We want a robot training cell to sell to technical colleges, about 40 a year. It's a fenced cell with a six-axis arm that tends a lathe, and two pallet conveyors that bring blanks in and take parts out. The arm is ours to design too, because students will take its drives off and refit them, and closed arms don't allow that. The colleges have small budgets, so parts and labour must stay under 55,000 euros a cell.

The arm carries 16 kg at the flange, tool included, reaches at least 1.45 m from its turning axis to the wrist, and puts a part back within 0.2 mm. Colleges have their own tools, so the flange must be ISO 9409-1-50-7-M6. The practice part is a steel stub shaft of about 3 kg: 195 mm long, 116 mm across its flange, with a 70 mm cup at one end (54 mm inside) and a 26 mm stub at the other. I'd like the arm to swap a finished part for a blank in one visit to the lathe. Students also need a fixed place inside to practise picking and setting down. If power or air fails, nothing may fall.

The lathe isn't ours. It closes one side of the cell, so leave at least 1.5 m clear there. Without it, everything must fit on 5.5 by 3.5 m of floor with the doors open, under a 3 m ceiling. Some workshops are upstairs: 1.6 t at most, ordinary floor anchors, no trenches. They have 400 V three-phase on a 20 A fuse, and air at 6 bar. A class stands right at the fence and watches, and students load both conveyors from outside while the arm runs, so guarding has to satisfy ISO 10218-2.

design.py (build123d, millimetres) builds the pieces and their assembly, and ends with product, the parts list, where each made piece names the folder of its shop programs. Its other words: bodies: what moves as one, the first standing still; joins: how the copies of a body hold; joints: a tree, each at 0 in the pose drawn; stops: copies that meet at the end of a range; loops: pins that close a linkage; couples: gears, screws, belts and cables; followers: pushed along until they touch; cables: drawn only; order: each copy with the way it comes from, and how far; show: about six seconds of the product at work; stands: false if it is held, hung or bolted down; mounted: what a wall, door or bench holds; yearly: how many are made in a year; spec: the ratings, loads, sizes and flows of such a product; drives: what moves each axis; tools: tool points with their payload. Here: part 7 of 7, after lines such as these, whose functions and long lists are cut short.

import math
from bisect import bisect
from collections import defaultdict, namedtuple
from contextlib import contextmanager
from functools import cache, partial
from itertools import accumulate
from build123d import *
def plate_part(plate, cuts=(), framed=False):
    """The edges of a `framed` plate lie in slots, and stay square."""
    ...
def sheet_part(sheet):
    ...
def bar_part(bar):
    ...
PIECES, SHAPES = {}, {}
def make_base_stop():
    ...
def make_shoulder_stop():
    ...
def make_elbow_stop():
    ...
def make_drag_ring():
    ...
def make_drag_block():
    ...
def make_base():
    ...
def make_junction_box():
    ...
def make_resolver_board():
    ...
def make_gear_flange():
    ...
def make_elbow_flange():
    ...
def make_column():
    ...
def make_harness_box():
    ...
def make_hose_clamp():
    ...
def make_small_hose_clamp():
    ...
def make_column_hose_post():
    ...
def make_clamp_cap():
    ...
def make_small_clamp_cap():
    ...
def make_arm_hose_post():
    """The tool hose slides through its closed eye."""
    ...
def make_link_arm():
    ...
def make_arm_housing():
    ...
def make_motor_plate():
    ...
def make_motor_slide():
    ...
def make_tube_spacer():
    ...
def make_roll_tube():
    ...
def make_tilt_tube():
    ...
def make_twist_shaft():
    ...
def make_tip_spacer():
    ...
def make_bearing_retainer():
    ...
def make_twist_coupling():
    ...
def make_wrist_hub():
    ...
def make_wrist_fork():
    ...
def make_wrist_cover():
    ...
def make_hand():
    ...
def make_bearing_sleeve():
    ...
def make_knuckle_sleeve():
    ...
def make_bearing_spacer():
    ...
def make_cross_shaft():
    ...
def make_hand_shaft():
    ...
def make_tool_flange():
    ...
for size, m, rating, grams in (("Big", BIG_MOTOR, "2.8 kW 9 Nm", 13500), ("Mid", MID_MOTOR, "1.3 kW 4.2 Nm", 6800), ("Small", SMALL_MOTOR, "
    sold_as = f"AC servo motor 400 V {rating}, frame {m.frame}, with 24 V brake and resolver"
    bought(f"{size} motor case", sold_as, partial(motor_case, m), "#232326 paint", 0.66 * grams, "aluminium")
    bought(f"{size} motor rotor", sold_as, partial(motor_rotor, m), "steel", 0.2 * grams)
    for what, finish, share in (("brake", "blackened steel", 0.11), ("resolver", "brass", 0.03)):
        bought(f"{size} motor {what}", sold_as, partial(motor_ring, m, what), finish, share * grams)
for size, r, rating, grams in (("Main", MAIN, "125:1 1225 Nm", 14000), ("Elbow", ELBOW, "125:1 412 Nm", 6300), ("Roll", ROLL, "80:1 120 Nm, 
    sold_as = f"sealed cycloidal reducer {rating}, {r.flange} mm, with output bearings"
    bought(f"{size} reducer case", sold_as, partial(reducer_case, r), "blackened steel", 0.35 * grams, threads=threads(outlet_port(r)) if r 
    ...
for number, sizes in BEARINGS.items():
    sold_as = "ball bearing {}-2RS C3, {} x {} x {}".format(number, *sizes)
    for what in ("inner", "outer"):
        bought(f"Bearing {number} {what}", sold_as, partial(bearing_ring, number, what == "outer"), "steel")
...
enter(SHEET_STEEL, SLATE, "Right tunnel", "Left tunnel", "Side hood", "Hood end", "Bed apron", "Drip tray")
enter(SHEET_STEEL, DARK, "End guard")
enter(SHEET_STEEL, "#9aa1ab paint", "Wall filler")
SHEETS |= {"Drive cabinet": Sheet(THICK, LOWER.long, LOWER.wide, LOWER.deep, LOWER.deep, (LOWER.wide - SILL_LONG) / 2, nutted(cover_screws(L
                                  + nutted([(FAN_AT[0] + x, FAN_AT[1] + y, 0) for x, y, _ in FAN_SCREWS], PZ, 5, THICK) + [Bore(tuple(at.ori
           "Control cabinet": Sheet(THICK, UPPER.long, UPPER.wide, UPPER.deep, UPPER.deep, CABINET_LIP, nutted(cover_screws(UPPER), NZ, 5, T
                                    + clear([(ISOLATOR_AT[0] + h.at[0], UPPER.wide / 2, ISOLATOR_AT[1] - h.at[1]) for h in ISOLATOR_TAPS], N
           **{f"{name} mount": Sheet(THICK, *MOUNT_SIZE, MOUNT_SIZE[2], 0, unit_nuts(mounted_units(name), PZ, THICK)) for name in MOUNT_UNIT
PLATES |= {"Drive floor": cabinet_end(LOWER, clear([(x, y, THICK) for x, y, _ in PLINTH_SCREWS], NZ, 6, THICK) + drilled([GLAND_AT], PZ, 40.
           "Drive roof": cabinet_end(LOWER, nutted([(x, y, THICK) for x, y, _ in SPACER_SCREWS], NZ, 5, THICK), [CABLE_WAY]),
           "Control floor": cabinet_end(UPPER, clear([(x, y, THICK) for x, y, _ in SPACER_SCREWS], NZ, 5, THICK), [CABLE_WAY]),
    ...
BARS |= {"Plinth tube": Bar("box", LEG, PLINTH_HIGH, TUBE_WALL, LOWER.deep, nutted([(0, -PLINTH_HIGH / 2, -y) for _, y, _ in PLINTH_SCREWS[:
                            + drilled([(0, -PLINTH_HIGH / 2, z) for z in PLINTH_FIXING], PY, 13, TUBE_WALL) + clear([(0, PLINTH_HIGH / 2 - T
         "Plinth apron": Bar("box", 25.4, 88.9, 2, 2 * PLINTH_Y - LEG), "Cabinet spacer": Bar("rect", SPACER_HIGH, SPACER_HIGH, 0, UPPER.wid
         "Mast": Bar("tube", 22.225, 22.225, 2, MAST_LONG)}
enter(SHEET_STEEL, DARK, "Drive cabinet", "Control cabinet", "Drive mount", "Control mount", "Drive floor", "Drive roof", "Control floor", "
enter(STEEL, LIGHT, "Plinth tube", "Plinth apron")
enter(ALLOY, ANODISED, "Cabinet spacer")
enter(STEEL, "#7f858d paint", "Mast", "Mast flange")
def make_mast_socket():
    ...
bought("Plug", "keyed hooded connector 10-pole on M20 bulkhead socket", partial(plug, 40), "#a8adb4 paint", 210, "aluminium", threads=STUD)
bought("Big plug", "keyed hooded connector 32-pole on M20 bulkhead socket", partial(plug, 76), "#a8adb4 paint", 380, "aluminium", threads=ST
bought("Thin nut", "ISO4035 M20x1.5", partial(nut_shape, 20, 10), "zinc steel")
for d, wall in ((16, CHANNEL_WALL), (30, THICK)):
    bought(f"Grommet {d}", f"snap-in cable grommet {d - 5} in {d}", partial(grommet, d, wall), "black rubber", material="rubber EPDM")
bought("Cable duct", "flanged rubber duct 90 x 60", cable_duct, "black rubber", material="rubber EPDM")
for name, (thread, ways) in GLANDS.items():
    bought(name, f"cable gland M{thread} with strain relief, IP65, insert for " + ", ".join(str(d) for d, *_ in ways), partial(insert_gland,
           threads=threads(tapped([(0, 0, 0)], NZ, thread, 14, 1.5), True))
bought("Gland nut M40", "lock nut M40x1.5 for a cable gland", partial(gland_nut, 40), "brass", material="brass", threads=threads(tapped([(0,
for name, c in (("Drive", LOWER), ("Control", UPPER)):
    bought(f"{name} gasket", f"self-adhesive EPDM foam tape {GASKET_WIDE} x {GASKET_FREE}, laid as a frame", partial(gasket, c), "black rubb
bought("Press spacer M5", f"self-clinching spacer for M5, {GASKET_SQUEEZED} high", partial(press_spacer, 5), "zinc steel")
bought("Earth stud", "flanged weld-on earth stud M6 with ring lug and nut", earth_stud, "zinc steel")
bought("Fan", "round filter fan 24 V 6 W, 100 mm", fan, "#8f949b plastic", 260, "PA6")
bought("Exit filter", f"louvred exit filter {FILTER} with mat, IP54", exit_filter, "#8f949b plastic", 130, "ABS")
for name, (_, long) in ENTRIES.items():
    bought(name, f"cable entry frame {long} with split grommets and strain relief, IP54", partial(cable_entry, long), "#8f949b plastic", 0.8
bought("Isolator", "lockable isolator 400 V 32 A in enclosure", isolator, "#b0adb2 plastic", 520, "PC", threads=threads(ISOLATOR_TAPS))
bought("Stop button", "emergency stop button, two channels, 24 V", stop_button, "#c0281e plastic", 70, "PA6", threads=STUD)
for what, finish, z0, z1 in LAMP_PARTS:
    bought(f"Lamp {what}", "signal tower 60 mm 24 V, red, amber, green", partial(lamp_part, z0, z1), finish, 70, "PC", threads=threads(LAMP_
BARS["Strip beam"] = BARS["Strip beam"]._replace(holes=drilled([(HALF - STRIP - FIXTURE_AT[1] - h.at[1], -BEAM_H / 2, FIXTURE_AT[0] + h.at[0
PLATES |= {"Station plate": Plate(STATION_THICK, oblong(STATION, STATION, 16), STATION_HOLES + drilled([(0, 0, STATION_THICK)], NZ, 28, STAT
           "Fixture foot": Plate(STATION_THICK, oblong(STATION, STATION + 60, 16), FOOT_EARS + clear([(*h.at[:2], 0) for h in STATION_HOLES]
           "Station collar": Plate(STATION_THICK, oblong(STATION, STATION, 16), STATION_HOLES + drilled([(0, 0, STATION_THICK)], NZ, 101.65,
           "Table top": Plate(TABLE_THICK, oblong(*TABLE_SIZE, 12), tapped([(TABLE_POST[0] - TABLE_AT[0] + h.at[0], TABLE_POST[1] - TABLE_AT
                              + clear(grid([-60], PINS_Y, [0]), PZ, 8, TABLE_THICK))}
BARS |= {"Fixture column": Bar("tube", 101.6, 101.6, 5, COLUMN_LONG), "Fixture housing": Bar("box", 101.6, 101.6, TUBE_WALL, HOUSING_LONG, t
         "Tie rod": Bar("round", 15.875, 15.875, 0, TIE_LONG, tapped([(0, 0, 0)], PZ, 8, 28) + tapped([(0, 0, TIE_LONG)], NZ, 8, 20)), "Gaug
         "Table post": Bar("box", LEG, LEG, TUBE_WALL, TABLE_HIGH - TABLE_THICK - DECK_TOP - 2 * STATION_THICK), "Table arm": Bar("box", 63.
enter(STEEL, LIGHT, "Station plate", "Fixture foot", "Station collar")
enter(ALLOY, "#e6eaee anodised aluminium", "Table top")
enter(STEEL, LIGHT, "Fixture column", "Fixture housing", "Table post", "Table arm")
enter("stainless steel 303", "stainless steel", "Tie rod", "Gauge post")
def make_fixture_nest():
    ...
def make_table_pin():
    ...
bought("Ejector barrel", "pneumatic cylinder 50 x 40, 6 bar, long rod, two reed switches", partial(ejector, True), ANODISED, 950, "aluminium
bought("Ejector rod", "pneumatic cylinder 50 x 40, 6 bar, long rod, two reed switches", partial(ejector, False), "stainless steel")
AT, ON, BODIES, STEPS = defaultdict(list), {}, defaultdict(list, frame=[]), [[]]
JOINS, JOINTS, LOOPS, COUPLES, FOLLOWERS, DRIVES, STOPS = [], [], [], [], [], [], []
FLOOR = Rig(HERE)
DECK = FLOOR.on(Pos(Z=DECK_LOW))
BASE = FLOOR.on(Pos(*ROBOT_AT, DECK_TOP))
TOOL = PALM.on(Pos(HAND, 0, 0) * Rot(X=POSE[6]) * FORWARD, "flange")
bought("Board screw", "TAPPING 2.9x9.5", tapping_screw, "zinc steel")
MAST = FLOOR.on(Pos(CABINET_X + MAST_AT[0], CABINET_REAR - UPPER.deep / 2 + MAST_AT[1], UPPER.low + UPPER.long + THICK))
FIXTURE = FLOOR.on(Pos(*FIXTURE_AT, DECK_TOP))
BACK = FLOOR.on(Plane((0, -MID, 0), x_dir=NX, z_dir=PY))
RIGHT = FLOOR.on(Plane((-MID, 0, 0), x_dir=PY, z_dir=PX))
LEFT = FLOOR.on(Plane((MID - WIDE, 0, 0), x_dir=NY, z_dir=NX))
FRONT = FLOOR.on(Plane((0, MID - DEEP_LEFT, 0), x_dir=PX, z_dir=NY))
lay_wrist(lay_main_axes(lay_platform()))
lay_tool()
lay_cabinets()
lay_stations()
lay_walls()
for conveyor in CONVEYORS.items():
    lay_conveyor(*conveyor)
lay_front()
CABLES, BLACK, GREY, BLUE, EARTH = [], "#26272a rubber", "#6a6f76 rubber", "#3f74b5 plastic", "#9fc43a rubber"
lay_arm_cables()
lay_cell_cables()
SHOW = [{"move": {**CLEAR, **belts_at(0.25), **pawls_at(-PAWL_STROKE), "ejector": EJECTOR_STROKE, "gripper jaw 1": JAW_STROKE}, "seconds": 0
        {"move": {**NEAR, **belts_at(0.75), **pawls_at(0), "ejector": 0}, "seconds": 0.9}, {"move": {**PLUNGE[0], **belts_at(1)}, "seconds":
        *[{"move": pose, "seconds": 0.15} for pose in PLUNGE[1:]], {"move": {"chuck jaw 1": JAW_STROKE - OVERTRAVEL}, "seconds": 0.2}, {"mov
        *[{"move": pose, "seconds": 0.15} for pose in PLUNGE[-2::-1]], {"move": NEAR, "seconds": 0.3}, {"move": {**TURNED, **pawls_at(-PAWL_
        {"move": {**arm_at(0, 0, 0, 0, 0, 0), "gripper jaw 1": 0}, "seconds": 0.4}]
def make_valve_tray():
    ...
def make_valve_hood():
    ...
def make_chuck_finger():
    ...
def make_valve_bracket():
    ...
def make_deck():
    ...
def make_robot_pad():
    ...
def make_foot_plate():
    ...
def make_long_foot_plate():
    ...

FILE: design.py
@cache
def make_back_beam():
    return bar_part(BARS["Back beam"])


@cache
def make_left_beam():
    return bar_part(BARS["Left beam"])


@cache
def make_right_beam():
    return bar_part(BARS["Right beam"])


@cache
def make_cross_beam():
    return bar_part(BARS["Cross beam"])


@cache
def make_tongue_beam():
    return bar_part(BARS["Tongue beam"])


@cache
def make_corner_beam():
    return bar_part(BARS["Corner beam"])


@cache
def make_front_beam():
    return bar_part(BARS["Front beam"])


@cache
def make_strip_beam():
    return bar_part(BARS["Strip beam"])


@cache
def make_side_skirt():
    return bar_part(BARS["Side skirt"])


@cache
def make_corner_angle():
    return sheet_part(SHEETS["Corner angle"])


@cache
def make_tie_plate():
    return plate_part(PLATES["Tie plate"])


@cache
def make_post_foot():
    return plate_part(PLATES["Post foot"])


@cache
def make_right_bed_beam():
    return profile_part(PROFILES["Right bed beam"])


@cache
def make_right_bed():
    return plate_part(PLATES["Right bed"])


@cache
def make_right_outer_rail():
    return bar_part(BARS["Right outer rail"])


@cache
def make_right_inner_rail():
    return bar_part(BARS["Right inner rail"])


@cache
def make_right_edge_rail():
    return bar_part(BARS["Right edge rail"])


@cache
def make_right_wear_strip():
    return plate_part(PLATES["Right wear strip"], GROOVES["Right"])


@cache
def make_left_bed_beam():
    return profile_part(PROFILES["Left bed beam"])


@cache
def make_left_bed():
    return plate_part(PLATES["Left bed"])


@cache
def make_left_outer_rail():
    return bar_part(BARS["Left outer rail"])


@cache
def make_left_inner_rail():
    return bar_part(BARS["Left inner rail"])


@cache
def make_left_edge_rail():
    return bar_part(BARS["Left edge rail"])


@cache
def make_left_wear_strip():
    return plate_part(PLATES["Left wear strip"], GROOVES["Left"])


@cache
def make_outer_handover():
    return plate_part(PLATES["Outer handover"])


@cache
def make_inner_handover():
    return plate_part(PLATES["Inner handover"])


@cache
def make_rail_bend():
    return plate_part(PLATES["Rail bend"])


@cache
def make_bend_spacer():
    return bar_part(BARS["Bend spacer"])


@cache
def make_idler_plate():
    return plate_part(PLATES["Idler plate"])


@cache
def make_pallet():
    return plate_part(PLATES["Pallet"])


@cache
def make_pull_block():
    return bar_part(BARS["Pull block"])


@cache
def make_wheel_guard():
    return plate_part(PLATES["Wheel guard"])


@cache
def make_guard_block():
    return bar_part(BARS["Guard block"])


@cache
def make_rest_hanger():
    return bar_part(BARS["Rest hanger"])


@cache
def make_beam_peg():
    return bar_part(BARS["Beam peg"])


@cache
def make_chain_rest():
    return plate_part(PLATES["Chain rest"])


@cache
def make_drive_case():
    return sheet_part(SHEETS["Drive case"])


@cache
def make_case_end():
    return plate_part(PLATES["Case end"])


@cache
def make_case_cover():
    return plate_part(PLATES["Case cover"])


@cache
def make_motor_saddle():
    return plate_part(PLATES["Motor saddle"])


@cache
def make_cover_lug():
    return bar_part(BARS["Cover lug"])


@cache
def make_top_bar():
    return bar_part(BARS["Top bar"])


@cache
def make_short_top_bar():
    return bar_part(BARS["Short top bar"])


@cache
def make_low_bar():
    return bar_part(BARS["Low bar"])


@cache
def make_right_leg():
    return bar_part(BARS["Right leg"])


@cache
def make_left_leg():
    return bar_part(BARS["Left leg"])


@cache
def make_guard_leg():
    return bar_part(BARS["Guard leg"])


@cache
def make_leg_insert():
    return bar_part(BARS["Leg insert"])


@cache
def make_deck_post():
    return bar_part(BARS["Deck post"])


@cache
def make_foot_bar():
    return plate_part(PLATES["Foot bar"])


@cache
def make_hood_spacer():
    return bar_part(BARS["Hood spacer"])


@cache
def make_right_tunnel():
    return sheet_part(SHEETS["Right tunnel"])


@cache
def make_left_tunnel():
    return sheet_part(SHEETS["Left tunnel"])


@cache
def make_side_hood():
    return sheet_part(SHEETS["Side hood"])


@cache
def make_hood_end():
    return plate_part(PLATES["Hood end"])


@cache
def make_bed_apron():
    return plate_part(PLATES["Bed apron"])


@cache
def make_drip_tray():
    return sheet_part(SHEETS["Drip tray"])


@cache
def make_end_guard():
    return sheet_part(SHEETS["End guard"])


@cache
def make_wall_filler():
    return plate_part(PLATES["Wall filler"])


@cache
def make_drive_cabinet():
    return sheet_part(SHEETS["Drive cabinet"])


@cache
def make_control_cabinet():
    return sheet_part(SHEETS["Control cabinet"])


@cache
def make_drive_mount():
    return sheet_part(SHEETS["Drive mount"])


@cache
def make_control_mount():
    return sheet_part(SHEETS["Control mount"])


@cache
def make_drive_floor():
    return plate_part(PLATES["Drive floor"])


@cache
def make_drive_roof():
    return plate_part(PLATES["Drive roof"])


@cache
def make_control_floor():
    return plate_part(PLATES["Control floor"])


@cache
def make_control_roof():
    return plate_part(PLATES["Control roof"])


@cache
def make_cabinet_sill():
    return plate_part(PLATES["Cabinet sill"])


@cache
def make_drive_back():
    return plate_part(PLATES["Drive back"])


@cache
def make_control_back():
    return plate_part(PLATES["Control back"])


@cache
def make_plinth_tube():
    return bar_part(BARS["Plinth tube"])


@cache
def make_plinth_apron():
    return bar_part(BARS["Plinth apron"])


@cache
def make_cabinet_spacer():
    return bar_part(BARS["Cabinet spacer"])


@cache
def make_mast():
    return bar_part(BARS["Mast"])


@cache
def make_mast_flange():
    return plate_part(PLATES["Mast flange"])


@cache
def make_station_plate():
    return plate_part(PLATES["Station plate"])


@cache
def make_fixture_foot():
    return plate_part(PLATES["Fixture foot"])


@cache
def make_station_collar():
    return plate_part(PLATES["Station collar"])


@cache
def make_table_top():
    return plate_part(PLATES["Table top"])


@cache
def make_fixture_column():
    return bar_part(BARS["Fixture column"])


@cache
def make_fixture_housing():
    return bar_part(BARS["Fixture housing"])


@cache
def make_table_post():
    return bar_part(BARS["Table post"])


@cache
def make_table_arm():
    return bar_part(BARS["Table arm"])


@cache
def make_tie_rod():
    return bar_part(BARS["Tie rod"])


@cache
def make_gauge_post():
    return bar_part(BARS["Gauge post"])


@cache
def make_wall_post():
    return profile_part(PROFILES["Wall post"])


@cache
def make_service_post():
    return profile_part(PROFILES["Service post"])


@cache
def make_right_hinge_post():
    return profile_part(PROFILES["Right hinge post"])


@cache
def make_rail_480():
    return profile_part(PROFILES["Rail 480"])


@cache
def make_pane_504x314():
    return plate_part(PANES["Pane 504x314"], framed=True)


@cache
def make_low_stile():
    return profile_part(PROFILES["Low stile"])


@cache
def make_rail_830():
    return profile_part(PROFILES["Rail 830"])


@cache
def make_pane_854x522():
    return plate_part(PANES["Pane 854x522"], framed=True)


@cache
def make_dark_infill_854x1076():
    return plate_part(PANES["Dark infill 854x1076"], framed=True)


@cache
def make_wall_stile():
    return profile_part(PROFILES["Wall stile"])


@cache
def make_rail_580():
    return profile_part(PROFILES["Rail 580"])


@cache
def make_pane_604x942():
    return plate_part(PANES["Pane 604x942"], framed=True)


@cache
def make_infill_604x656():
    return plate_part(PANES["Infill 604x656"], framed=True)


@cache
def make_rail_215():
    return profile_part(PROFILES["Rail 215"])


@cache
def make_pane_239x522():
    return plate_part(PANES["Pane 239x522"], framed=True)


@cache
def make_infill_239x1076():
    return plate_part(PANES["Infill 239x1076"], framed=True)


@cache
def make_rail_690():
    return profile_part(PROFILES["Rail 690"])


@cache
def make_mullion():
    return profile_part(PROFILES["Mullion"])


@cache
def make_pane_172x416():
    return plate_part(PANES["Pane 172x416"], framed=True)


@cache
def make_pane_329x416():
    return plate_part(PANES["Pane 329x416"], framed=True)


@cache
def make_infill_714x1182():
    return plate_part(PANES["Infill 714x1182"], framed=True)


@cache
def make_right_latch_post():
    return profile_part(PROFILES["Right latch post"])

@cache
def make_left_hinge_post():
    return profile_part(PROFILES["Left hinge post"])


@cache
def make_left_latch_post():
    return profile_part(PROFILES["Left latch post"])


@cache
def make_pane_504x662():
    return plate_part(PANES["Pane 504x662"], framed=True)


@cache
def make_window_stile():
    return profile_part(PROFILES["Window stile"])


@cache
def make_window_sill():
    return profile_part(PROFILES["Window sill"], SILL_SECTION, PROFILE_VOIDS[-1:])


@cache
def make_pane_1264x789():
    return plate_part(PANES["Pane 1264x789"], framed=True)


@cache
def make_rail_1240():
    return profile_part(PROFILES["Rail 1240"])


@cache
def make_long_window_stile():
    return profile_part(PROFILES["Long window stile"])


@cache
def make_rail_165():
    return profile_part(PROFILES["Rail 165"])


@cache
def make_pane_189x789():
    return plate_part(PANES["Pane 189x789"], framed=True)


@cache
def make_dark_infill_854x404():
    return plate_part(PANES["Dark infill 854x404"], framed=True)


@cache
def make_guard_stile():
    return profile_part(PROFILES["Guard stile"])


@cache
def make_door_mullion():
    return profile_part(PROFILES["Door mullion"])


@cache
def make_rail_470():
    return profile_part(PROFILES["Rail 470"])


@cache
def make_rail_900():
    return profile_part(PROFILES["Rail 900"])


@cache
def make_pane_494x866():
    return plate_part(PANES["Pane 494x866"], framed=True)


@cache
def make_pane_494x822():
    return plate_part(PANES["Pane 494x822"], framed=True)


@cache
def make_pane_924x912():
    return plate_part(PANES["Pane 924x912"], framed=True)


@cache
def make_infill_924x776():
    return plate_part(PANES["Infill 924x776"], framed=True)


@cache
def make_rail_1415():
    return profile_part(PROFILES["Rail 1415"])


@cache
def make_latch_stile():
    return profile_part(PROFILES["Latch stile"])


@cache
def make_hinge_stile():
    return profile_part(PROFILES["Hinge stile"])


@cache
def make_notch_stile():
    return profile_part(PROFILES["Notch stile"])


@cache
def make_rail_300():
    return profile_part(PROFILES["Rail 300"])


@cache
def make_infill_614x776():
    return plate_part(PANES["Infill 614x776"], framed=True)


@cache
def make_rail_245():
    return profile_part(PROFILES["Rail 245"])


@cache
def make_rail_590():
    return profile_part(PROFILES["Rail 590"])


@cache
def make_pane_614x912():
    return plate_part(PANES["Pane 614x912"], framed=True)


@cache
def make_left_door_stile():
    return profile_part(PROFILES["Left door stile"])


@cache
def make_short_door_stile():
    return profile_part(PROFILES["Short door stile"])


@cache
def make_right_channel():
    return channel_part(CHANNELS["Right channel"])


@cache
def make_front_channel():
    return channel_part(CHANNELS["Front channel"])


@cache
def make_left_channel():
    return channel_part(CHANNELS["Left channel"])


@cache
def make_back_channel():
    return channel_part(CHANNELS["Back channel"])


if __name__ == "__main__":
    assembly = Compound(children=[
        *[place * make_base_stop() for place in AT["Base stop"]],  # Base stop
        *[place * make_shoulder_stop() for place in AT["Shoulder stop"]],  # Shoulder stop
        *[place * make_elbow_stop() for place in AT["Elbow stop"]],  # Elbow stop
        *[place * make_drag_ring() for place in AT["Drag ring"]],  # Drag ring
        *[place * make_drag_block() for place in AT["Drag block"]],  # Drag block
        *[place * make_base() for place in AT["Base"]],  # Base
        *[place * make_junction_box() for place in AT["Junction box"]],  # Junction box
        *[place * make_resolver_board() for place in AT["Resolver board"]],  # Resolver board
        *[place * make_gear_flange() for place in AT["Gear flange"]],  # Gear flange
        *[place * make_elbow_flange() for place in AT["Elbow flange"]],  # Elbow flange
        *[place * make_column() for place in AT["Column"]],  # Column
        *[place * make_harness_box() for place in AT["Harness box"]],  # Harness box
        *[place * make_hose_clamp() for place in AT["Hose clamp"]],  # Hose clamp
        *[place * make_small_hose_clamp() for place in AT["Small hose clamp"]],  # Small hose clamp
        *[place * make_column_hose_post() for place in AT["Column hose post"]],  # Column hose post
        *[place * make_clamp_cap() for place in AT["Clamp cap"]],  # Clamp cap
        *[place * make_small_clamp_cap() for place in AT["Small clamp cap"]],  # Small clamp cap
        *[place * make_arm_hose_post() for place in AT["Arm hose post"]],  # Arm hose post
        *[place * make_link_arm() for place in AT["Link arm"]],  # Link arm
        *[place * make_arm_housing() for place in AT["Arm housing"]],  # Arm housing
        *[place * make_motor_plate() for place in AT["Motor plate"]],  # Motor plate
        *[place * make_motor_slide() for place in AT["Motor slide"]],  # Motor slide
        *[place * make_tube_spacer() for place in AT["Tube spacer"]],  # Tube spacer
        *[place * make_roll_tube() for place in AT["Roll tube"]],  # Roll tube
        *[place * make_tilt_tube() for place in AT["Tilt tube"]],  # Tilt tube
        *[place * make_twist_shaft() for place in AT["Twist shaft"]],  # Twist shaft
        *[place * make_tip_spacer() for place in AT["Tip spacer"]],  # Tip spacer
        *[place * make_bearing_retainer() for place in AT["Bearing retainer"]],  # Bearing retainer
        *[place * make_twist_coupling() for place in AT["Twist coupling"]],  # Twist coupling
        *[place * make_wrist_hub() for place in AT["Wrist hub"]],  # Wrist hub
        *[place * make_wrist_fork() for place in AT["Wrist fork"]],  # Wrist fork
        *[place * make_wrist_cover() for place in AT["Wrist cover"]],  # Wrist cover
        *[place * make_hand() for place in AT["Hand"]],  # Hand
        *[place * make_bearing_sleeve() for place in AT["Bearing sleeve"]],  # Bearing sleeve
        *[place * make_knuckle_sleeve() for place in AT["Knuckle sleeve"]],  # Knuckle sleeve
        *[place * make_bearing_spacer() for place in AT["Bearing spacer"]],  # Bearing spacer
        *[place * make_cross_shaft() for place in AT["Cross shaft"]],  # Cross shaft
        *[place * make_hand_shaft() for place in AT["Hand shaft"]],  # Hand shaft
        *[place * make_tool_flange() for place in AT["Tool flange"]],  # Tool flange
        *[place * SHAPES["Big motor case"]() for place in AT["Big motor case"]],  # Big motor case
        *[place * SHAPES["Big motor rotor"]() for place in AT["Big motor rotor"]],  # Big motor rotor
        *[place * SHAPES["Big motor brake"]() for place in AT["Big motor brake"]],  # Big motor brake
        *[place * SHAPES["Big motor resolver"]() for place in AT["Big motor resolver"]],  # Big motor resolver
        *[place * SHAPES["Mid motor case"]() for place in AT["Mid motor case"]],  # Mid motor case
        *[place * SHAPES["Mid motor rotor"]() for place in AT["Mid motor rotor"]],  # Mid motor rotor
        *[place * SHAPES["Mid motor brake"]() for place in AT["Mid motor brake"]],  # Mid motor brake
        *[place * SHAPES["Mid motor resolver"]() for place in AT["Mid motor resolver"]],  # Mid motor resolver
        *[place * SHAPES["Small motor case"]() for place in AT["Small motor case"]],  # Small motor case
        *[place * SHAPES["Small motor rotor"]() for place in AT["Small motor rotor"]],  # Small motor rotor
        *[place * SHAPES["Small motor brake"]() for place in AT["Small motor brake"]],  # Small motor brake
        *[place * SHAPES["Small motor resolver"]() for place in AT["Small motor resolver"]],  # Small motor resolver
        *[place * SHAPES["Main reducer case"]() for place in AT["Main reducer case"]],  # Main reducer case
        *[place * SHAPES["Main reducer carrier"]() for place in AT["Main reducer carrier"]],  # Main reducer carrier
        *[place * SHAPES["Main reducer input"]() for place in AT["Main reducer input"]],  # Main reducer input
        *[place * SHAPES["Main lip seal"]() for place in AT["Main lip seal"]],  # Main lip seal
        *[place * SHAPES["Main motor O ring"]() for place in AT["Main motor O ring"]],  # Main motor O ring
        *[place * SHAPES["Main flange O ring"]() for place in AT["Main flange O ring"]],  # Main flange O ring
        *[place * SHAPES["Elbow reducer case"]() for place in AT["Elbow reducer case"]],  # Elbow reducer case
        *[place * SHAPES["Elbow reducer carrier"]() for place in AT["Elbow reducer carrier"]],  # Elbow reducer carrier
        *[place * SHAPES["Elbow reducer input"]() for place in AT["Elbow reducer input"]],  # Elbow reducer input
        *[place * SHAPES["Elbow lip seal"]() for place in AT["Elbow lip seal"]],  # Elbow lip seal
        *[place * SHAPES["Elbow motor O ring"]() for place in AT["Elbow motor O ring"]],  # Elbow motor O ring
        *[place * SHAPES["Elbow flange O ring"]() for place in AT["Elbow flange O ring"]],  # Elbow flange O ring
        *[place * SHAPES["Roll reducer case"]() for place in AT["Roll reducer case"]],  # Roll reducer case
        *[place * SHAPES["Roll reducer carrier"]() for place in AT["Roll reducer carrier"]],  # Roll reducer carrier
        *[place * SHAPES["Roll reducer input"]() for place in AT["Roll reducer input"]],  # Roll reducer input
        *[place * SHAPES["Tilt reducer case"]() for place in AT["Tilt reducer case"]],  # Tilt reducer case
        *[place * SHAPES["Tilt reducer carrier"]() for place in AT["Tilt reducer carrier"]],  # Tilt reducer carrier
        *[place * SHAPES["Tilt reducer input"]() for place in AT["Tilt reducer input"]],  # Tilt reducer input
        *[place * SHAPES["Twist reducer case"]() for place in AT["Twist reducer case"]],  # Twist reducer case
        *[place * SHAPES["Twist reducer carrier"]() for place in AT["Twist reducer carrier"]],  # Twist reducer carrier
        *[place * SHAPES["Twist reducer input"]() for place in AT["Twist reducer input"]],  # Twist reducer input
        *[place * SHAPES["Bearing 6001 inner"]() for place in AT["Bearing 6001 inner"]],  # Bearing 6001 inner
        *[place * SHAPES["Bearing 6001 outer"]() for place in AT["Bearing 6001 outer"]],  # Bearing 6001 outer
        *[place * SHAPES["Bearing 6200 inner"]() for place in AT["Bearing 6200 inner"]],  # Bearing 6200 inner
        *[place * SHAPES["Bearing 6200 outer"]() for place in AT["Bearing 6200 outer"]],  # Bearing 6200 outer
        *[place * SHAPES["Bearing 6301 inner"]() for place in AT["Bearing 6301 inner"]],  # Bearing 6301 inner
        *[place * SHAPES["Bearing 6301 outer"]() for place in AT["Bearing 6301 outer"]],  # Bearing 6301 outer
        *[place * SHAPES["Bearing 6805 inner"]() for place in AT["Bearing 6805 inner"]],  # Bearing 6805 inner
        *[place * SHAPES["Bearing 6805 outer"]() for place in AT["Bearing 6805 outer"]],  # Bearing 6805 outer
        *[place * SHAPES["Bearing 6808 inner"]() for place in AT["Bearing 6808 inner"]],  # Bearing 6808 inner
        *[place * SHAPES["Bearing 6808 outer"]() for place in AT["Bearing 6808 outer"]],  # Bearing 6808 outer
        *[place * SHAPES["Needle bush"]() for place in AT["Needle bush"]],  # Needle bush
        *[place * SHAPES["Steady bush"]() for place in AT["Steady bush"]],  # Steady bush
        *[place * SHAPES["Hub lip seal"]() for place in AT["Hub lip seal"]],  # Hub lip seal
        *[place * SHAPES["Cross lip seal"]() for place in AT["Cross lip seal"]],  # Cross lip seal
        *[place * SHAPES["Grease plug"]() for place in AT["Grease plug"]],  # Grease plug
        *[place * SHAPES["Tube fitting"]() for place in AT["Tube fitting"]],  # Tube fitting
        *[place * SHAPES["Drain nipple"]() for place in AT["Drain nipple"]],  # Drain nipple
        *[place * SHAPES["Port O ring"]() for place in AT["Port O ring"]],  # Port O ring
        *[place * SHAPES["Sealing cap"]() for place in AT["Sealing cap"]],  # Sealing cap
        *[place * SHAPES["Knuckle screw"]() for place in AT["Knuckle screw"]],  # Knuckle screw
        *[place * SHAPES["Buffer ring"]() for place in AT["Buffer ring"]],  # Buffer ring
        *[place * SHAPES["Buffer pad"]() for place in AT["Buffer pad"]],  # Buffer pad
        *[place * SHAPES["Roller bush"]() for place in AT["Roller bush"]],  # Roller bush
        *[place * SHAPES["Tension roller"]() for place in AT["Tension roller"]],  # Tension roller
        *[place * SHAPES["Motor pulley"]() for place in AT["Motor pulley"]],  # Motor pulley
        *[place * SHAPES["Tilt motor pulley"]() for place in AT["Tilt motor pulley"]],  # Tilt motor pulley
        *[place * SHAPES["Roll pulley"]() for place in AT["Roll pulley"]],  # Roll pulley
        *[place * SHAPES["Tilt pulley"]() for place in AT["Tilt pulley"]],  # Tilt pulley
        *[place * SHAPES["Wrist pulley"]() for place in AT["Wrist pulley"]],  # Wrist pulley
        *[place * SHAPES["Cross pulley"]() for place in AT["Cross pulley"]],  # Cross pulley
        *[place * SHAPES["Motor belt"]() for place in AT["Motor belt"]],  # Motor belt
        *[place * SHAPES["Tilt belt"]() for place in AT["Tilt belt"]],  # Tilt belt
        *[place * SHAPES["Twist belt"]() for place in AT["Twist belt"]],  # Twist belt
        *[place * SHAPES["Tube mitre gear"]() for place in AT["Tube mitre gear"]],  # Tube mitre gear
        *[place * SHAPES["Big mitre gear"]() for place in AT["Big mitre gear"]],  # Big mitre gear
        *[place * SHAPES["Small mitre gear"]() for place in AT["Small mitre gear"]],  # Small mitre gear
        *[place * SHAPES["Press nut M5"]() for place in AT["Press nut M5"]],  # Press nut M5
        *[place * SHAPES["Rivet nut M6"]() for place in AT["Rivet nut M6"]],  # Rivet nut M6
        *[place * SHAPES["Air coupling"]() for place in AT["Air coupling"]],  # Air coupling
        *[place * SHAPES["Base socket"]() for place in AT["Base socket"]],  # Base socket
        *[place * SHAPES["Power socket"]() for place in AT["Power socket"]],  # Power socket
        *[place * SHAPES["Insert M4"]() for place in AT["Insert M4"]],  # Insert M4
        *[place * make_tool_block() for place in AT["Tool block"]],  # Tool block
        *[place * make_chuck_riser() for place in AT["Chuck riser"]],  # Chuck riser
        *[place * make_gripper_finger() for place in AT["Gripper finger"]],  # Gripper finger
        *[place * SHAPES["Valve island"]() for place in AT["Valve island"]],  # Valve island
        *[place * SHAPES["Hose reel"]() for place in AT["Hose reel"]],  # Hose reel
        *[place * SHAPES["Terminal box"]() for place in AT["Terminal box"]],  # Terminal box
        *[place * SHAPES["Servo drives"]() for place in AT["Servo drives"]],  # Servo drives
        *[place * SHAPES["Robot control"]() for place in AT["Robot control"]],  # Robot control
        *[place * SHAPES["PLC"]() for place in AT["PLC"]],  # PLC
        *[place * SHAPES["Safety relay"]() for place in AT["Safety relay"]],  # Safety relay
        *[place * SHAPES["Power supply"]() for place in AT["Power supply"]],  # Power supply
        *[place * SHAPES["Earth bar"]() for place in AT["Earth bar"]],  # Earth bar
        *[place * SHAPES["Inverter"]() for place in AT["Inverter"]],  # Inverter
        *[place * make_valve_tray() for place in AT["Valve tray"]],  # Valve tray
        *[place * make_valve_hood() for place in AT["Valve hood"]],  # Valve hood
        *[place * make_chuck_finger() for place in AT["Chuck finger"]],  # Chuck finger
        *[place * make_valve_bracket() for place in AT["Valve bracket"]],  # Valve bracket
        *[place * SHAPES["Chuck"]() for place in AT["Chuck"]],  # Chuck
        *[place * SHAPES["Chuck jaw"]() for place in AT["Chuck jaw"]],  # Chuck jaw
        *[place * SHAPES["Gripper"]() for place in AT["Gripper"]],  # Gripper
        *[place * SHAPES["Gripper jaw"]() for place in AT["Gripper jaw"]],  # Gripper jaw
        *[place * SHAPES["Hose fitting 42"]() for place in AT["Hose fitting 42"]],  # Hose fitting 42
        *[place * SHAPES["Hose fitting 32"]() for place in AT["Hose fitting 32"]],  # Hose fitting 32
        *[place * SHAPES["Hose anchor"]() for place in AT["Hose anchor"]],  # Hose anchor
        *[place * SHAPES["Silencer"]() for place in AT["Silencer"]],  # Silencer
        *[place * SHAPES["Workpiece"]() for place in AT["Workpiece"]],  # Workpiece
        *[place * SHAPES["Holding valve"]() for place in AT["Holding valve"]],  # Holding valve
        *[place * SHAPES["Gripper valve"]() for place in AT["Gripper valve"]],  # Gripper valve
        *[place * make_deck() for place in AT["Deck"]],  # Deck
        *[place * make_robot_pad() for place in AT["Robot pad"]],  # Robot pad
        *[place * make_foot_plate() for place in AT["Foot plate"]],  # Foot plate
        *[place * make_long_foot_plate() for place in AT["Long foot plate"]],  # Long foot plate
        *[place * make_back_beam() for place in AT["Back beam"]],  # Back beam
        *[place * make_left_beam() for place in AT["Left beam"]],  # Left beam
        *[place * make_right_beam() for place in AT["Right beam"]],  # Right beam
        *[place * make_cross_beam() for place in AT["Cross beam"]],  # Cross beam
        *[place * make_tongue_beam() for place in AT["Tongue beam"]],  # Tongue beam
        *[place * make_corner_beam() for place in AT["Corner beam"]],  # Corner beam
        *[place * make_front_beam() for place in AT["Front beam"]],  # Front beam
        *[place * make_strip_beam() for place in AT["Strip beam"]],  # Strip beam
        *[place * make_side_skirt() for place in AT["Side skirt"]],  # Side skirt
        *[place * SHAPES["Hole plug"]() for place in AT["Hole plug"]],  # Hole plug
        *[place * SHAPES["Lock nut M8"]() for place in AT["Lock nut M8"]],  # Lock nut M8
        *[place * SHAPES["Lock nut M12"]() for place in AT["Lock nut M12"]],  # Lock nut M12
        *[place * SHAPES["Lock nut M16"]() for place in AT["Lock nut M16"]],  # Lock nut M16
        *[place * SHAPES["Levelling foot"]() for place in AT["Levelling foot"]],  # Levelling foot
        *[place * make_corner_angle() for place in AT["Corner angle"]],  # Corner angle
        *[place * make_tie_plate() for place in AT["Tie plate"]],  # Tie plate
        *[place * make_post_foot() for place in AT["Post foot"]],  # Post foot
        *[place * SHAPES["Hinge post leaf"]() for place in AT["Hinge post leaf"]],  # Hinge post leaf
        *[place * SHAPES["Hinge door leaf"]() for place in AT["Hinge door leaf"]],  # Hinge door leaf
        *[place * SHAPES["Cable clip"]() for place in AT["Cable clip"]],  # Cable clip
        *[place * SHAPES["Stay rail"]() for place in AT["Stay rail"]],  # Stay rail
        *[place * SHAPES["Stay arm"]() for place in AT["Stay arm"]],  # Stay arm
        *[place * SHAPES["Stay bracket"]() for place in AT["Stay bracket"]],  # Stay bracket
        *[place * SHAPES["Door switch"]() for place in AT["Door switch"]],  # Door switch
        *[place * SHAPES["Button box"]() for place in AT["Button box"]],  # Button box
        *[place * SHAPES["Reset button"]() for place in AT["Reset button"]],  # Reset button
        *[place * SHAPES["Escape button"]() for place in AT["Escape button"]],  # Escape button
        *[place * SHAPES["Pendant"]() for place in AT["Pendant"]],  # Pendant
        *[place * SHAPES["Dump valve"]() for place in AT["Dump valve"]],  # Dump valve
        *[place * SHAPES["Lock armature"]() for place in AT["Lock armature"]],  # Lock armature
        *[place * SHAPES["Air service unit"]() for place in AT["Air service unit"]],  # Air service unit
        *[place * SHAPES["End cap"]() for place in AT["End cap"]],  # End cap
        *[place * make_right_bed_beam() for place in AT["Right bed beam"]],  # Right bed beam
        *[place * make_right_bed() for place in AT["Right bed"]],  # Right bed
        *[place * make_right_outer_rail() for place in AT["Right outer rail"]],  # Right outer rail
        *[place * make_right_inner_rail() for place in AT["Right inner rail"]],  # Right inner rail
        *[place * make_right_edge_rail() for place in AT["Right edge rail"]],  # Right edge rail
        *[place * make_right_wear_strip() for place in AT["Right wear strip"]],  # Right wear strip
        *[place * make_left_bed_beam() for place in AT["Left bed beam"]],  # Left bed beam
        *[place * make_left_bed() for place in AT["Left bed"]],  # Left bed
        *[place * make_left_outer_rail() for place in AT["Left outer rail"]],  # Left outer rail
        *[place * make_left_inner_rail() for place in AT["Left inner rail"]],  # Left inner rail
        *[place * make_left_edge_rail() for place in AT["Left edge rail"]],  # Left edge rail
        *[place * make_left_wear_strip() for place in AT["Left wear strip"]],  # Left wear strip
        *[place * make_outer_handover() for place in AT["Outer handover"]],  # Outer handover
        *[place * make_inner_handover() for place in AT["Inner handover"]],  # Inner handover
        *[place * make_rail_bend() for place in AT["Rail bend"]],  # Rail bend
        *[place * make_bend_spacer() for place in AT["Bend spacer"]],  # Bend spacer
        *[place * make_idler_plate() for place in AT["Idler plate"]],  # Idler plate
        *[place * make_pallet() for place in AT["Pallet"]],  # Pallet
        *[place * make_pull_block() for place in AT["Pull block"]],  # Pull block
        *[place * make_wheel_guard() for place in AT["Wheel guard"]],  # Wheel guard
        *[place * make_guard_block() for place in AT["Guard block"]],  # Guard block
        *[place * make_rest_hanger() for place in AT["Rest hanger"]],  # Rest hanger
        *[place * make_beam_peg() for place in AT["Beam peg"]],  # Beam peg
        *[place * make_chain_rest() for place in AT["Chain rest"]],  # Chain rest
        *[place * make_drive_case() for place in AT["Drive case"]],  # Drive case
        *[place * make_case_end() for place in AT["Case end"]],  # Case end
        *[place * make_case_cover() for place in AT["Case cover"]],  # Case cover
        *[place * make_motor_saddle() for place in AT["Motor saddle"]],  # Motor saddle
        *[place * make_cover_lug() for place in AT["Cover lug"]],  # Cover lug
        *[place * make_wheel_shaft() for place in AT["Wheel shaft"]],  # Wheel shaft
        *[place * make_pallet_nest() for place in AT["Pallet nest"]],  # Pallet nest
        *[place * SHAPES["Chain wheel"]() for place in AT["Chain wheel"]],  # Chain wheel
        *[place * SHAPES["Sprocket"]() for place in AT["Sprocket"]],  # Sprocket
        *[place * SHAPES["Limiter sprocket"]() for place in AT["Limiter sprocket"]],  # Limiter sprocket
        *[place * SHAPES["Transfer chain"]() for place in AT["Transfer chain"]],  # Transfer chain
        *[place * SHAPES["Right chain"]() for place in AT["Right chain"]],  # Right chain
        *[place * SHAPES["Left chain"]() for place in AT["Left chain"]],  # Left chain
        *[place * SHAPES["Pallet shoe"]() for place in AT["Pallet shoe"]],  # Pallet shoe
        *[place * SHAPES["Bearing unit"]() for place in AT["Bearing unit"]],  # Bearing unit
        *[place * SHAPES["Bearing unit ring"]() for place in AT["Bearing unit ring"]],  # Bearing unit ring
        *[place * SHAPES["Gearmotor"]() for place in AT["Gearmotor"]],  # Gearmotor
        *[place * SHAPES["Gearmotor shaft"]() for place in AT["Gearmotor shaft"]],  # Gearmotor shaft
        *[place * SHAPES["Pallet stop"]() for place in AT["Pallet stop"]],  # Pallet stop
        *[place * SHAPES["Stop pawl"]() for place in AT["Stop pawl"]],  # Stop pawl
        *[place * make_top_bar() for place in AT["Top bar"]],  # Top bar
        *[place * make_short_top_bar() for place in AT["Short top bar"]],  # Short top bar
        *[place * make_low_bar() for place in AT["Low bar"]],  # Low bar
        *[place * make_right_leg() for place in AT["Right leg"]],  # Right leg
        *[place * make_left_leg() for place in AT["Left leg"]],  # Left leg
        *[place * make_guard_leg() for place in AT["Guard leg"]],  # Guard leg
        *[place * make_leg_insert() for place in AT["Leg insert"]],  # Leg insert
        *[place * make_deck_post() for place in AT["Deck post"]],  # Deck post
        *[place * make_foot_bar() for place in AT["Foot bar"]],  # Foot bar
        *[place * make_floor_plate() for place in AT["Floor plate"]],  # Floor plate
        *[place * SHAPES["Curtain bar"]() for place in AT["Curtain bar"]],  # Curtain bar
        *[place * make_hood_spacer() for place in AT["Hood spacer"]],  # Hood spacer
        *[place * make_right_tunnel() for place in AT["Right tunnel"]],  # Right tunnel
        *[place * make_left_tunnel() for place in AT["Left tunnel"]],  # Left tunnel
        *[place * make_side_hood() for place in AT["Side hood"]],  # Side hood
        *[place * make_hood_end() for place in AT["Hood end"]],  # Hood end
        *[place * make_bed_apron() for place in AT["Bed apron"]],  # Bed apron
        *[place * make_drip_tray() for place in AT["Drip tray"]],  # Drip tray
        *[place * make_end_guard() for place in AT["End guard"]],  # End guard
        *[place * make_wall_filler() for place in AT["Wall filler"]],  # Wall filler
        *[place * make_drive_cabinet() for place in AT["Drive cabinet"]],  # Drive cabinet
        *[place * make_control_cabinet() for place in AT["Control cabinet"]],  # Control cabinet
        *[place * make_drive_mount() for place in AT["Drive mount"]],  # Drive mount
        *[place * make_control_mount() for place in AT["Control mount"]],  # Control mount
        *[place * make_drive_floor() for place in AT["Drive floor"]],  # Drive floor
        *[place * make_drive_roof() for place in AT["Drive roof"]],  # Drive roof
        *[place * make_control_floor() for place in AT["Control floor"]],  # Control floor
        *[place * make_control_roof() for place in AT["Control roof"]],  # Control roof
        *[place * make_cabinet_sill() for place in AT["Cabinet sill"]],  # Cabinet sill
        *[place * make_drive_back() for place in AT["Drive back"]],  # Drive back
        *[place * make_control_back() for place in AT["Control back"]],  # Control back
        *[place * make_plinth_tube() for place in AT["Plinth tube"]],  # Plinth tube
        *[place * make_plinth_apron() for place in AT["Plinth apron"]],  # Plinth apron
        *[place * make_cabinet_spacer() for place in AT["Cabinet spacer"]],  # Cabinet spacer
        *[place * make_mast() for place in AT["Mast"]],  # Mast
        *[place * make_mast_flange() for place in AT["Mast flange"]],  # Mast flange
        *[place * make_mast_socket() for place in AT["Mast socket"]],  # Mast socket
        *[place * SHAPES["Plug"]() for place in AT["Plug"]],  # Plug
        *[place * SHAPES["Big plug"]() for place in AT["Big plug"]],  # Big plug
        *[place * SHAPES["Thin nut"]() for place in AT["Thin nut"]],  # Thin nut
        *[place * SHAPES["Grommet 16"]() for place in AT["Grommet 16"]],  # Grommet 16
        *[place * SHAPES["Grommet 30"]() for place in AT["Grommet 30"]],  # Grommet 30
        *[place * SHAPES["Cable duct"]() for place in AT["Cable duct"]],  # Cable duct
        *[place * SHAPES["Power gland"]() for place in AT["Power gland"]],  # Power gland
        *[place * SHAPES["Data gland"]() for place in AT["Data gland"]],  # Data gland
        *[place * SHAPES["Conveyor gland"]() for place in AT["Conveyor gland"]],  # Conveyor gland
        *[place * SHAPES["Door gland"]() for place in AT["Door gland"]],  # Door gland
        *[place * SHAPES["Gland nut M40"]() for place in AT["Gland nut M40"]],  # Gland nut M40
        *[place * SHAPES["Drive gasket"]() for place in AT["Drive gasket"]],  # Drive gasket
        *[place * SHAPES["Control gasket"]() for place in AT["Control gasket"]],  # Control gasket
        *[place * SHAPES["Press spacer M5"]() for place in AT["Press spacer M5"]],  # Press spacer M5
        *[place * SHAPES["Earth stud"]() for place in AT["Earth stud"]],  # Earth stud
        *[place * SHAPES["Fan"]() for place in AT["Fan"]],  # Fan
        *[place * SHAPES["Exit filter"]() for place in AT["Exit filter"]],  # Exit filter
        *[place * SHAPES["Cable entry"]() for place in AT["Cable entry"]],  # Cable entry
        *[place * SHAPES["Long cable entry"]() for place in AT["Long cable entry"]],  # Long cable entry
        *[place * SHAPES["Isolator"]() for place in AT["Isolator"]],  # Isolator
        *[place * SHAPES["Stop button"]() for place in AT["Stop button"]],  # Stop button

        *[place * SHAPES["Lamp base"]() for place in AT["Lamp base"]],  # Lamp base
        *[place * SHAPES["Lamp green"]() for place in AT["Lamp green"]],  # Lamp green
        *[place * SHAPES["Lamp amber"]() for place in AT["Lamp amber"]],  # Lamp amber
        *[place * SHAPES["Lamp red"]() for place in AT["Lamp red"]],  # Lamp red
        *[place * make_station_plate() for place in AT["Station plate"]],  # Station plate
        *[place * make_fixture_foot() for place in AT["Fixture foot"]],  # Fixture foot
        *[place * make_station_collar() for place in AT["Station collar"]],  # Station collar
        *[place * make_table_top() for place in AT["Table top"]],  # Table top
        *[place * make_fixture_column() for place in AT["Fixture column"]],  # Fixture column
        *[place * make_fixture_housing() for place in AT["Fixture housing"]],  # Fixture housing
        *[place * make_table_post() for place in AT["Table post"]],  # Table post
        *[place * make_table_arm() for place in AT["Table arm"]],  # Table arm
        *[place * make_tie_rod() for place in AT["Tie rod"]],  # Tie rod
        *[place * make_gauge_post() for place in AT["Gauge post"]],  # Gauge post
        *[place * make_fixture_nest() for place in AT["Fixture nest"]],  # Fixture nest
        *[place * make_table_pin() for place in AT["Table pin"]],  # Table pin
        *[place * SHAPES["Ejector barrel"]() for place in AT["Ejector barrel"]],  # Ejector barrel
        *[place * SHAPES["Ejector rod"]() for place in AT["Ejector rod"]],  # Ejector rod
        *[place * SHAPES["Board screw"]() for place in AT["Board screw"]],  # Board screw
        *[place * make_wall_post() for place in AT["Wall post"]],  # Wall post
        *[place * SHAPES["Screw M6x25"]() for place in AT["Screw M6x25"]],  # Screw M6x25
        *[place * make_service_post() for place in AT["Service post"]],  # Service post
        *[place * make_right_hinge_post() for place in AT["Right hinge post"]],  # Right hinge post
        *[place * make_rail_480() for place in AT["Rail 480"]],  # Rail 480
        *[place * make_pane_504x314() for place in AT["Pane 504x314"]],  # Pane 504x314
        *[place * make_low_stile() for place in AT["Low stile"]],  # Low stile
        *[place * SHAPES["Sunk screw M6x55"]() for place in AT["Sunk screw M6x55"]],  # Sunk screw M6x55
        *[place * SHAPES["Washer M20"]() for place in AT["Washer M20"]],  # Washer M20
        *[place * SHAPES["Screw M20x60"]() for place in AT["Screw M20x60"]],  # Screw M20x60
        *[place * SHAPES["Diamond pin 10x55"]() for place in AT["Diamond pin 10x55"]],  # Diamond pin 10x55
        *[place * SHAPES["Screw M10x50"]() for place in AT["Screw M10x50"]],  # Screw M10x50
        *[place * SHAPES["Low screw M10x50"]() for place in AT["Low screw M10x50"]],  # Low screw M10x50
        *[place * SHAPES["Screw M10x40"]() for place in AT["Screw M10x40"]],  # Screw M10x40
        *[place * SHAPES["Diamond pin 8x24"]() for place in AT["Diamond pin 8x24"]],  # Diamond pin 8x24
        *[place * SHAPES["Diamond pin 6x45"]() for place in AT["Diamond pin 6x45"]],  # Diamond pin 6x45
        *[place * SHAPES["Diamond pin 6x20"]() for place in AT["Diamond pin 6x20"]],  # Diamond pin 6x20
        *[place * SHAPES["Diamond pin 4x16"]() for place in AT["Diamond pin 4x16"]],  # Diamond pin 4x16
        *[place * SHAPES["Hard dowel 20x40"]() for place in AT["Hard dowel 20x40"]],  # Hard dowel 20x40
        *[place * SHAPES["Screw M12x40"]() for place in AT["Screw M12x40"]],  # Screw M12x40
        *[place * SHAPES["Screw M8x30"]() for place in AT["Screw M8x30"]],  # Screw M8x30
        *[place * SHAPES["Screw M10x60"]() for place in AT["Screw M10x60"]],  # Screw M10x60
        *[place * SHAPES["Dowel 6x20"]() for place in AT["Dowel 6x20"]],  # Dowel 6x20
        *[place * SHAPES["Screw M6x35"]() for place in AT["Screw M6x35"]],  # Screw M6x35
        *[place * SHAPES["Screw M6x45"]() for place in AT["Screw M6x45"]],  # Screw M6x45
        *[place * SHAPES["Screw M6x20"]() for place in AT["Screw M6x20"]],  # Screw M6x20
        *[place * SHAPES["Screw M5x20"]() for place in AT["Screw M5x20"]],  # Screw M5x20
        *[place * SHAPES["Dowel 4x16"]() for place in AT["Dowel 4x16"]],  # Dowel 4x16
        *[place * SHAPES["Screw M4x12"]() for place in AT["Screw M4x12"]],  # Screw M4x12
        *[place * SHAPES["Sunk screw M4x12"]() for place in AT["Sunk screw M4x12"]],  # Sunk screw M4x12
        *[place * SHAPES["Screw M8x130"]() for place in AT["Screw M8x130"]],  # Screw M8x130
        *[place * SHAPES["Washer M6"]() for place in AT["Washer M6"]],  # Washer M6
        *[place * SHAPES["Screw M6x16"]() for place in AT["Screw M6x16"]],  # Screw M6x16
        *[place * SHAPES["Screw M4x16"]() for place in AT["Screw M4x16"]],  # Screw M4x16
        *[place * SHAPES["Screw M4x20"]() for place in AT["Screw M4x20"]],  # Screw M4x20
        *[place * SHAPES["Screw M5x35"]() for place in AT["Screw M5x35"]],  # Screw M5x35
        *[place * SHAPES["Sunk screw M5x25"]() for place in AT["Sunk screw M5x25"]],  # Sunk screw M5x25
        *[place * SHAPES["Sleeve M4x12"]() for place in AT["Sleeve M4x12"]],  # Sleeve M4x12
        *[place * SHAPES["Screw M6x80"]() for place in AT["Screw M6x80"]],  # Screw M6x80
        *[place * SHAPES["Screw M6x30"]() for place in AT["Screw M6x30"]],  # Screw M6x30
        *[place * SHAPES["Sleeve M6x68"]() for place in AT["Sleeve M6x68"]],  # Sleeve M6x68
        *[place * SHAPES["Screw M5x12"]() for place in AT["Screw M5x12"]],  # Screw M5x12
        *[place * SHAPES["Sleeve M5x10"]() for place in AT["Sleeve M5x10"]],  # Sleeve M5x10
        *[place * SHAPES["Button screw M5x10"]() for place in AT["Button screw M5x10"]],  # Button screw M5x10
        *[place * SHAPES["Screw M5x55"]() for place in AT["Screw M5x55"]],  # Screw M5x55
        *[place * SHAPES["Washer M8"]() for place in AT["Washer M8"]],  # Washer M8
        *[place * make_rail_830() for place in AT["Rail 830"]],  # Rail 830
        *[place * make_pane_854x522() for place in AT["Pane 854x522"]],  # Pane 854x522
        *[place * make_dark_infill_854x1076() for place in AT["Dark infill 854x1076"]],  # Dark infill 854x1076
        *[place * make_wall_stile() for place in AT["Wall stile"]],  # Wall stile
        *[place * make_rail_580() for place in AT["Rail 580"]],  # Rail 580
        *[place * make_pane_604x942() for place in AT["Pane 604x942"]],  # Pane 604x942
        *[place * make_infill_604x656() for place in AT["Infill 604x656"]],  # Infill 604x656
        *[place * make_rail_215() for place in AT["Rail 215"]],  # Rail 215
        *[place * make_pane_239x522() for place in AT["Pane 239x522"]],  # Pane 239x522
        *[place * make_infill_239x1076() for place in AT["Infill 239x1076"]],  # Infill 239x1076
        *[place * make_rail_690() for place in AT["Rail 690"]],  # Rail 690
        *[place * make_mullion() for place in AT["Mullion"]],  # Mullion
        *[place * make_pane_172x416() for place in AT["Pane 172x416"]],  # Pane 172x416
        *[place * make_pane_329x416() for place in AT["Pane 329x416"]],  # Pane 329x416
        *[place * make_infill_714x1182() for place in AT["Infill 714x1182"]],  # Infill 714x1182
        *[place * SHAPES["Bolt M12x80"]() for place in AT["Bolt M12x80"]],  # Bolt M12x80
        *[place * SHAPES["Sunk screw M4x40"]() for place in AT["Sunk screw M4x40"]],  # Sunk screw M4x40
        *[place * SHAPES["Bolt M8x80"]() for place in AT["Bolt M8x80"]],  # Bolt M8x80
        *[place * make_right_latch_post() for place in AT["Right latch post"]],  # Right latch post
        *[place * SHAPES["Sunk screw M6x35"]() for place in AT["Sunk screw M6x35"]],  # Sunk screw M6x35
        *[place * make_left_hinge_post() for place in AT["Left hinge post"]],  # Left hinge post
        *[place * make_left_latch_post() for place in AT["Left latch post"]],  # Left latch post
        *[place * make_pane_504x662() for place in AT["Pane 504x662"]],  # Pane 504x662
        *[place * make_window_stile() for place in AT["Window stile"]],  # Window stile
        *[place * make_window_sill() for place in AT["Window sill"]],  # Window sill
        *[place * make_pane_1264x789() for place in AT["Pane 1264x789"]],  # Pane 1264x789
        *[place * make_rail_1240() for place in AT["Rail 1240"]],  # Rail 1240
        *[place * make_long_window_stile() for place in AT["Long window stile"]],  # Long window stile
        *[place * make_rail_165() for place in AT["Rail 165"]],  # Rail 165
        *[place * make_pane_189x789() for place in AT["Pane 189x789"]],  # Pane 189x789
        *[place * make_dark_infill_854x404() for place in AT["Dark infill 854x404"]],  # Dark infill 854x404
        *[place * make_guard_stile() for place in AT["Guard stile"]],  # Guard stile
        *[place * make_door_mullion() for place in AT["Door mullion"]],  # Door mullion
        *[place * make_rail_470() for place in AT["Rail 470"]],  # Rail 470
        *[place * make_rail_900() for place in AT["Rail 900"]],  # Rail 900
        *[place * make_pane_494x866() for place in AT["Pane 494x866"]],  # Pane 494x866
        *[place * make_pane_494x822() for place in AT["Pane 494x822"]],  # Pane 494x822
        *[place * make_pane_924x912() for place in AT["Pane 924x912"]],  # Pane 924x912
        *[place * make_infill_924x776() for place in AT["Infill 924x776"]],  # Infill 924x776
        *[place * make_rail_1415() for place in AT["Rail 1415"]],  # Rail 1415
        *[place * make_latch_stile() for place in AT["Latch stile"]],  # Latch stile
        *[place * make_hinge_stile() for place in AT["Hinge stile"]],  # Hinge stile
        *[place * SHAPES["Sunk screw M6x16"]() for place in AT["Sunk screw M6x16"]],  # Sunk screw M6x16
        *[place * make_notch_stile() for place in AT["Notch stile"]],  # Notch stile
        *[place * make_rail_300() for place in AT["Rail 300"]],  # Rail 300
        *[place * make_infill_614x776() for place in AT["Infill 614x776"]],  # Infill 614x776
        *[place * make_rail_245() for place in AT["Rail 245"]],  # Rail 245
        *[place * make_rail_590() for place in AT["Rail 590"]],  # Rail 590
        *[place * make_pane_614x912() for place in AT["Pane 614x912"]],  # Pane 614x912
        *[place * make_left_door_stile() for place in AT["Left door stile"]],  # Left door stile
        *[place * make_short_door_stile() for place in AT["Short door stile"]],  # Short door stile
        *[place * make_right_channel() for place in AT["Right channel"]],  # Right channel
        *[place * make_front_channel() for place in AT["Front channel"]],  # Front channel
        *[place * make_left_channel() for place in AT["Left channel"]],  # Left channel
        *[place * make_back_channel() for place in AT["Back channel"]],  # Back channel
    ])

product = {
    "name": "Robot cell with two pallet conveyors",
    "yearly": 40,
    "pieces": PIECES,
    "bodies": BODIES,
    "joins": JOINS,
    "joints": JOINTS,
    "loops": LOOPS,
    "stops": STOPS,
    "couples": COUPLES,
    "followers": FOLLOWERS,
    "drives": DRIVES,
    "tools": [{"on": "Tool flange-1", "at": TOOL.point(0, 0, 0), "payload_kg": 16}],
    # Supply: 400 V three-phase with earth, fused at 20 A, through the main isolator outside the fence, the gland and the setter's isolator inside to the breakers of the power supply.
    # Air: 6 bar from the shop's line through the service unit and the dump valve to the three valve islands; without it, a holding valve each keeps chuck and gripper shut, and the stops rise.
    # 400 V, 16 A: through the safety relay's two contactors to the servo drives, and to the inverter (2 x 1.2 A).
    # 24 V, 20 A: from the power supply to PLC, robot control, safety relay, brakes, valves, sensors, lamp and fan. 12, 5 and 3.3 V: on the resolver board.
    # Motors 1 and 2 (6.5 A, peak 20), 3 (3 A, peak 9), 4 to 6 (1.5 A, peak 4.5): one servo drive each, by the 22 mm cable, 30 poles of the power socket and the black
    #   harness; their brakes (24 V, 0.9 A at most) hang on the drives' brake outputs by the same cables.
    # Resolvers 1 to 6: by the grey harness to a tracking converter each on the resolver board. Its 10 Mbit/s link brings all six angles every 125 us by the base socket
    #   to the robot control, which hands them to the drives in the same cycle; the board keeps the turns through a power cut, while the brakes hold.
    # Arm valves: on the terminal box, by the bus cable in the thin hose. Valves of ejector and four pallet stops, the stops' sensors, lamp and front plugs: on the PLC's I/O.
    # Geared motors: one inverter output each. The PLC starts them by its bus cable to the inverter, and halts each when a stop's sensor reports its pallet.
    # Six stop buttons, both guard locks and the light curtain: two channels into the safety relay, which cuts drives and inverter, and vents the air through the dump valve.
    #   The pendant's stop and enabling switch: two channels to the robot control's safety board, and on by its own cable into the same relay.
    #   It arms again only on a reset button, all three outside the fence. An escape button breaks its lock's supply, and so trips the relay too.
    "cables": CABLES,
    "order": STEPS[0],
    # The site's anchors hold floor plates and post feet, and draw the platform's foot plates down on their levelling feet.
    "stands": False,
    "mounted": [copy for copy in ON if copy.rsplit("-", 1)[0] in ("Levelling foot", "Floor plate", "Post foot")],
    "show": SHOW,
    # The mass is an estimate: 235 kg for the arm, the rest from the sections of platform, fence, cabinets and conveyors.
    "spec": {"grams": 1350000, "volts": 400, "watts": 8000, "mates": [["Tool flange-1", "PCD 50"]]},
}
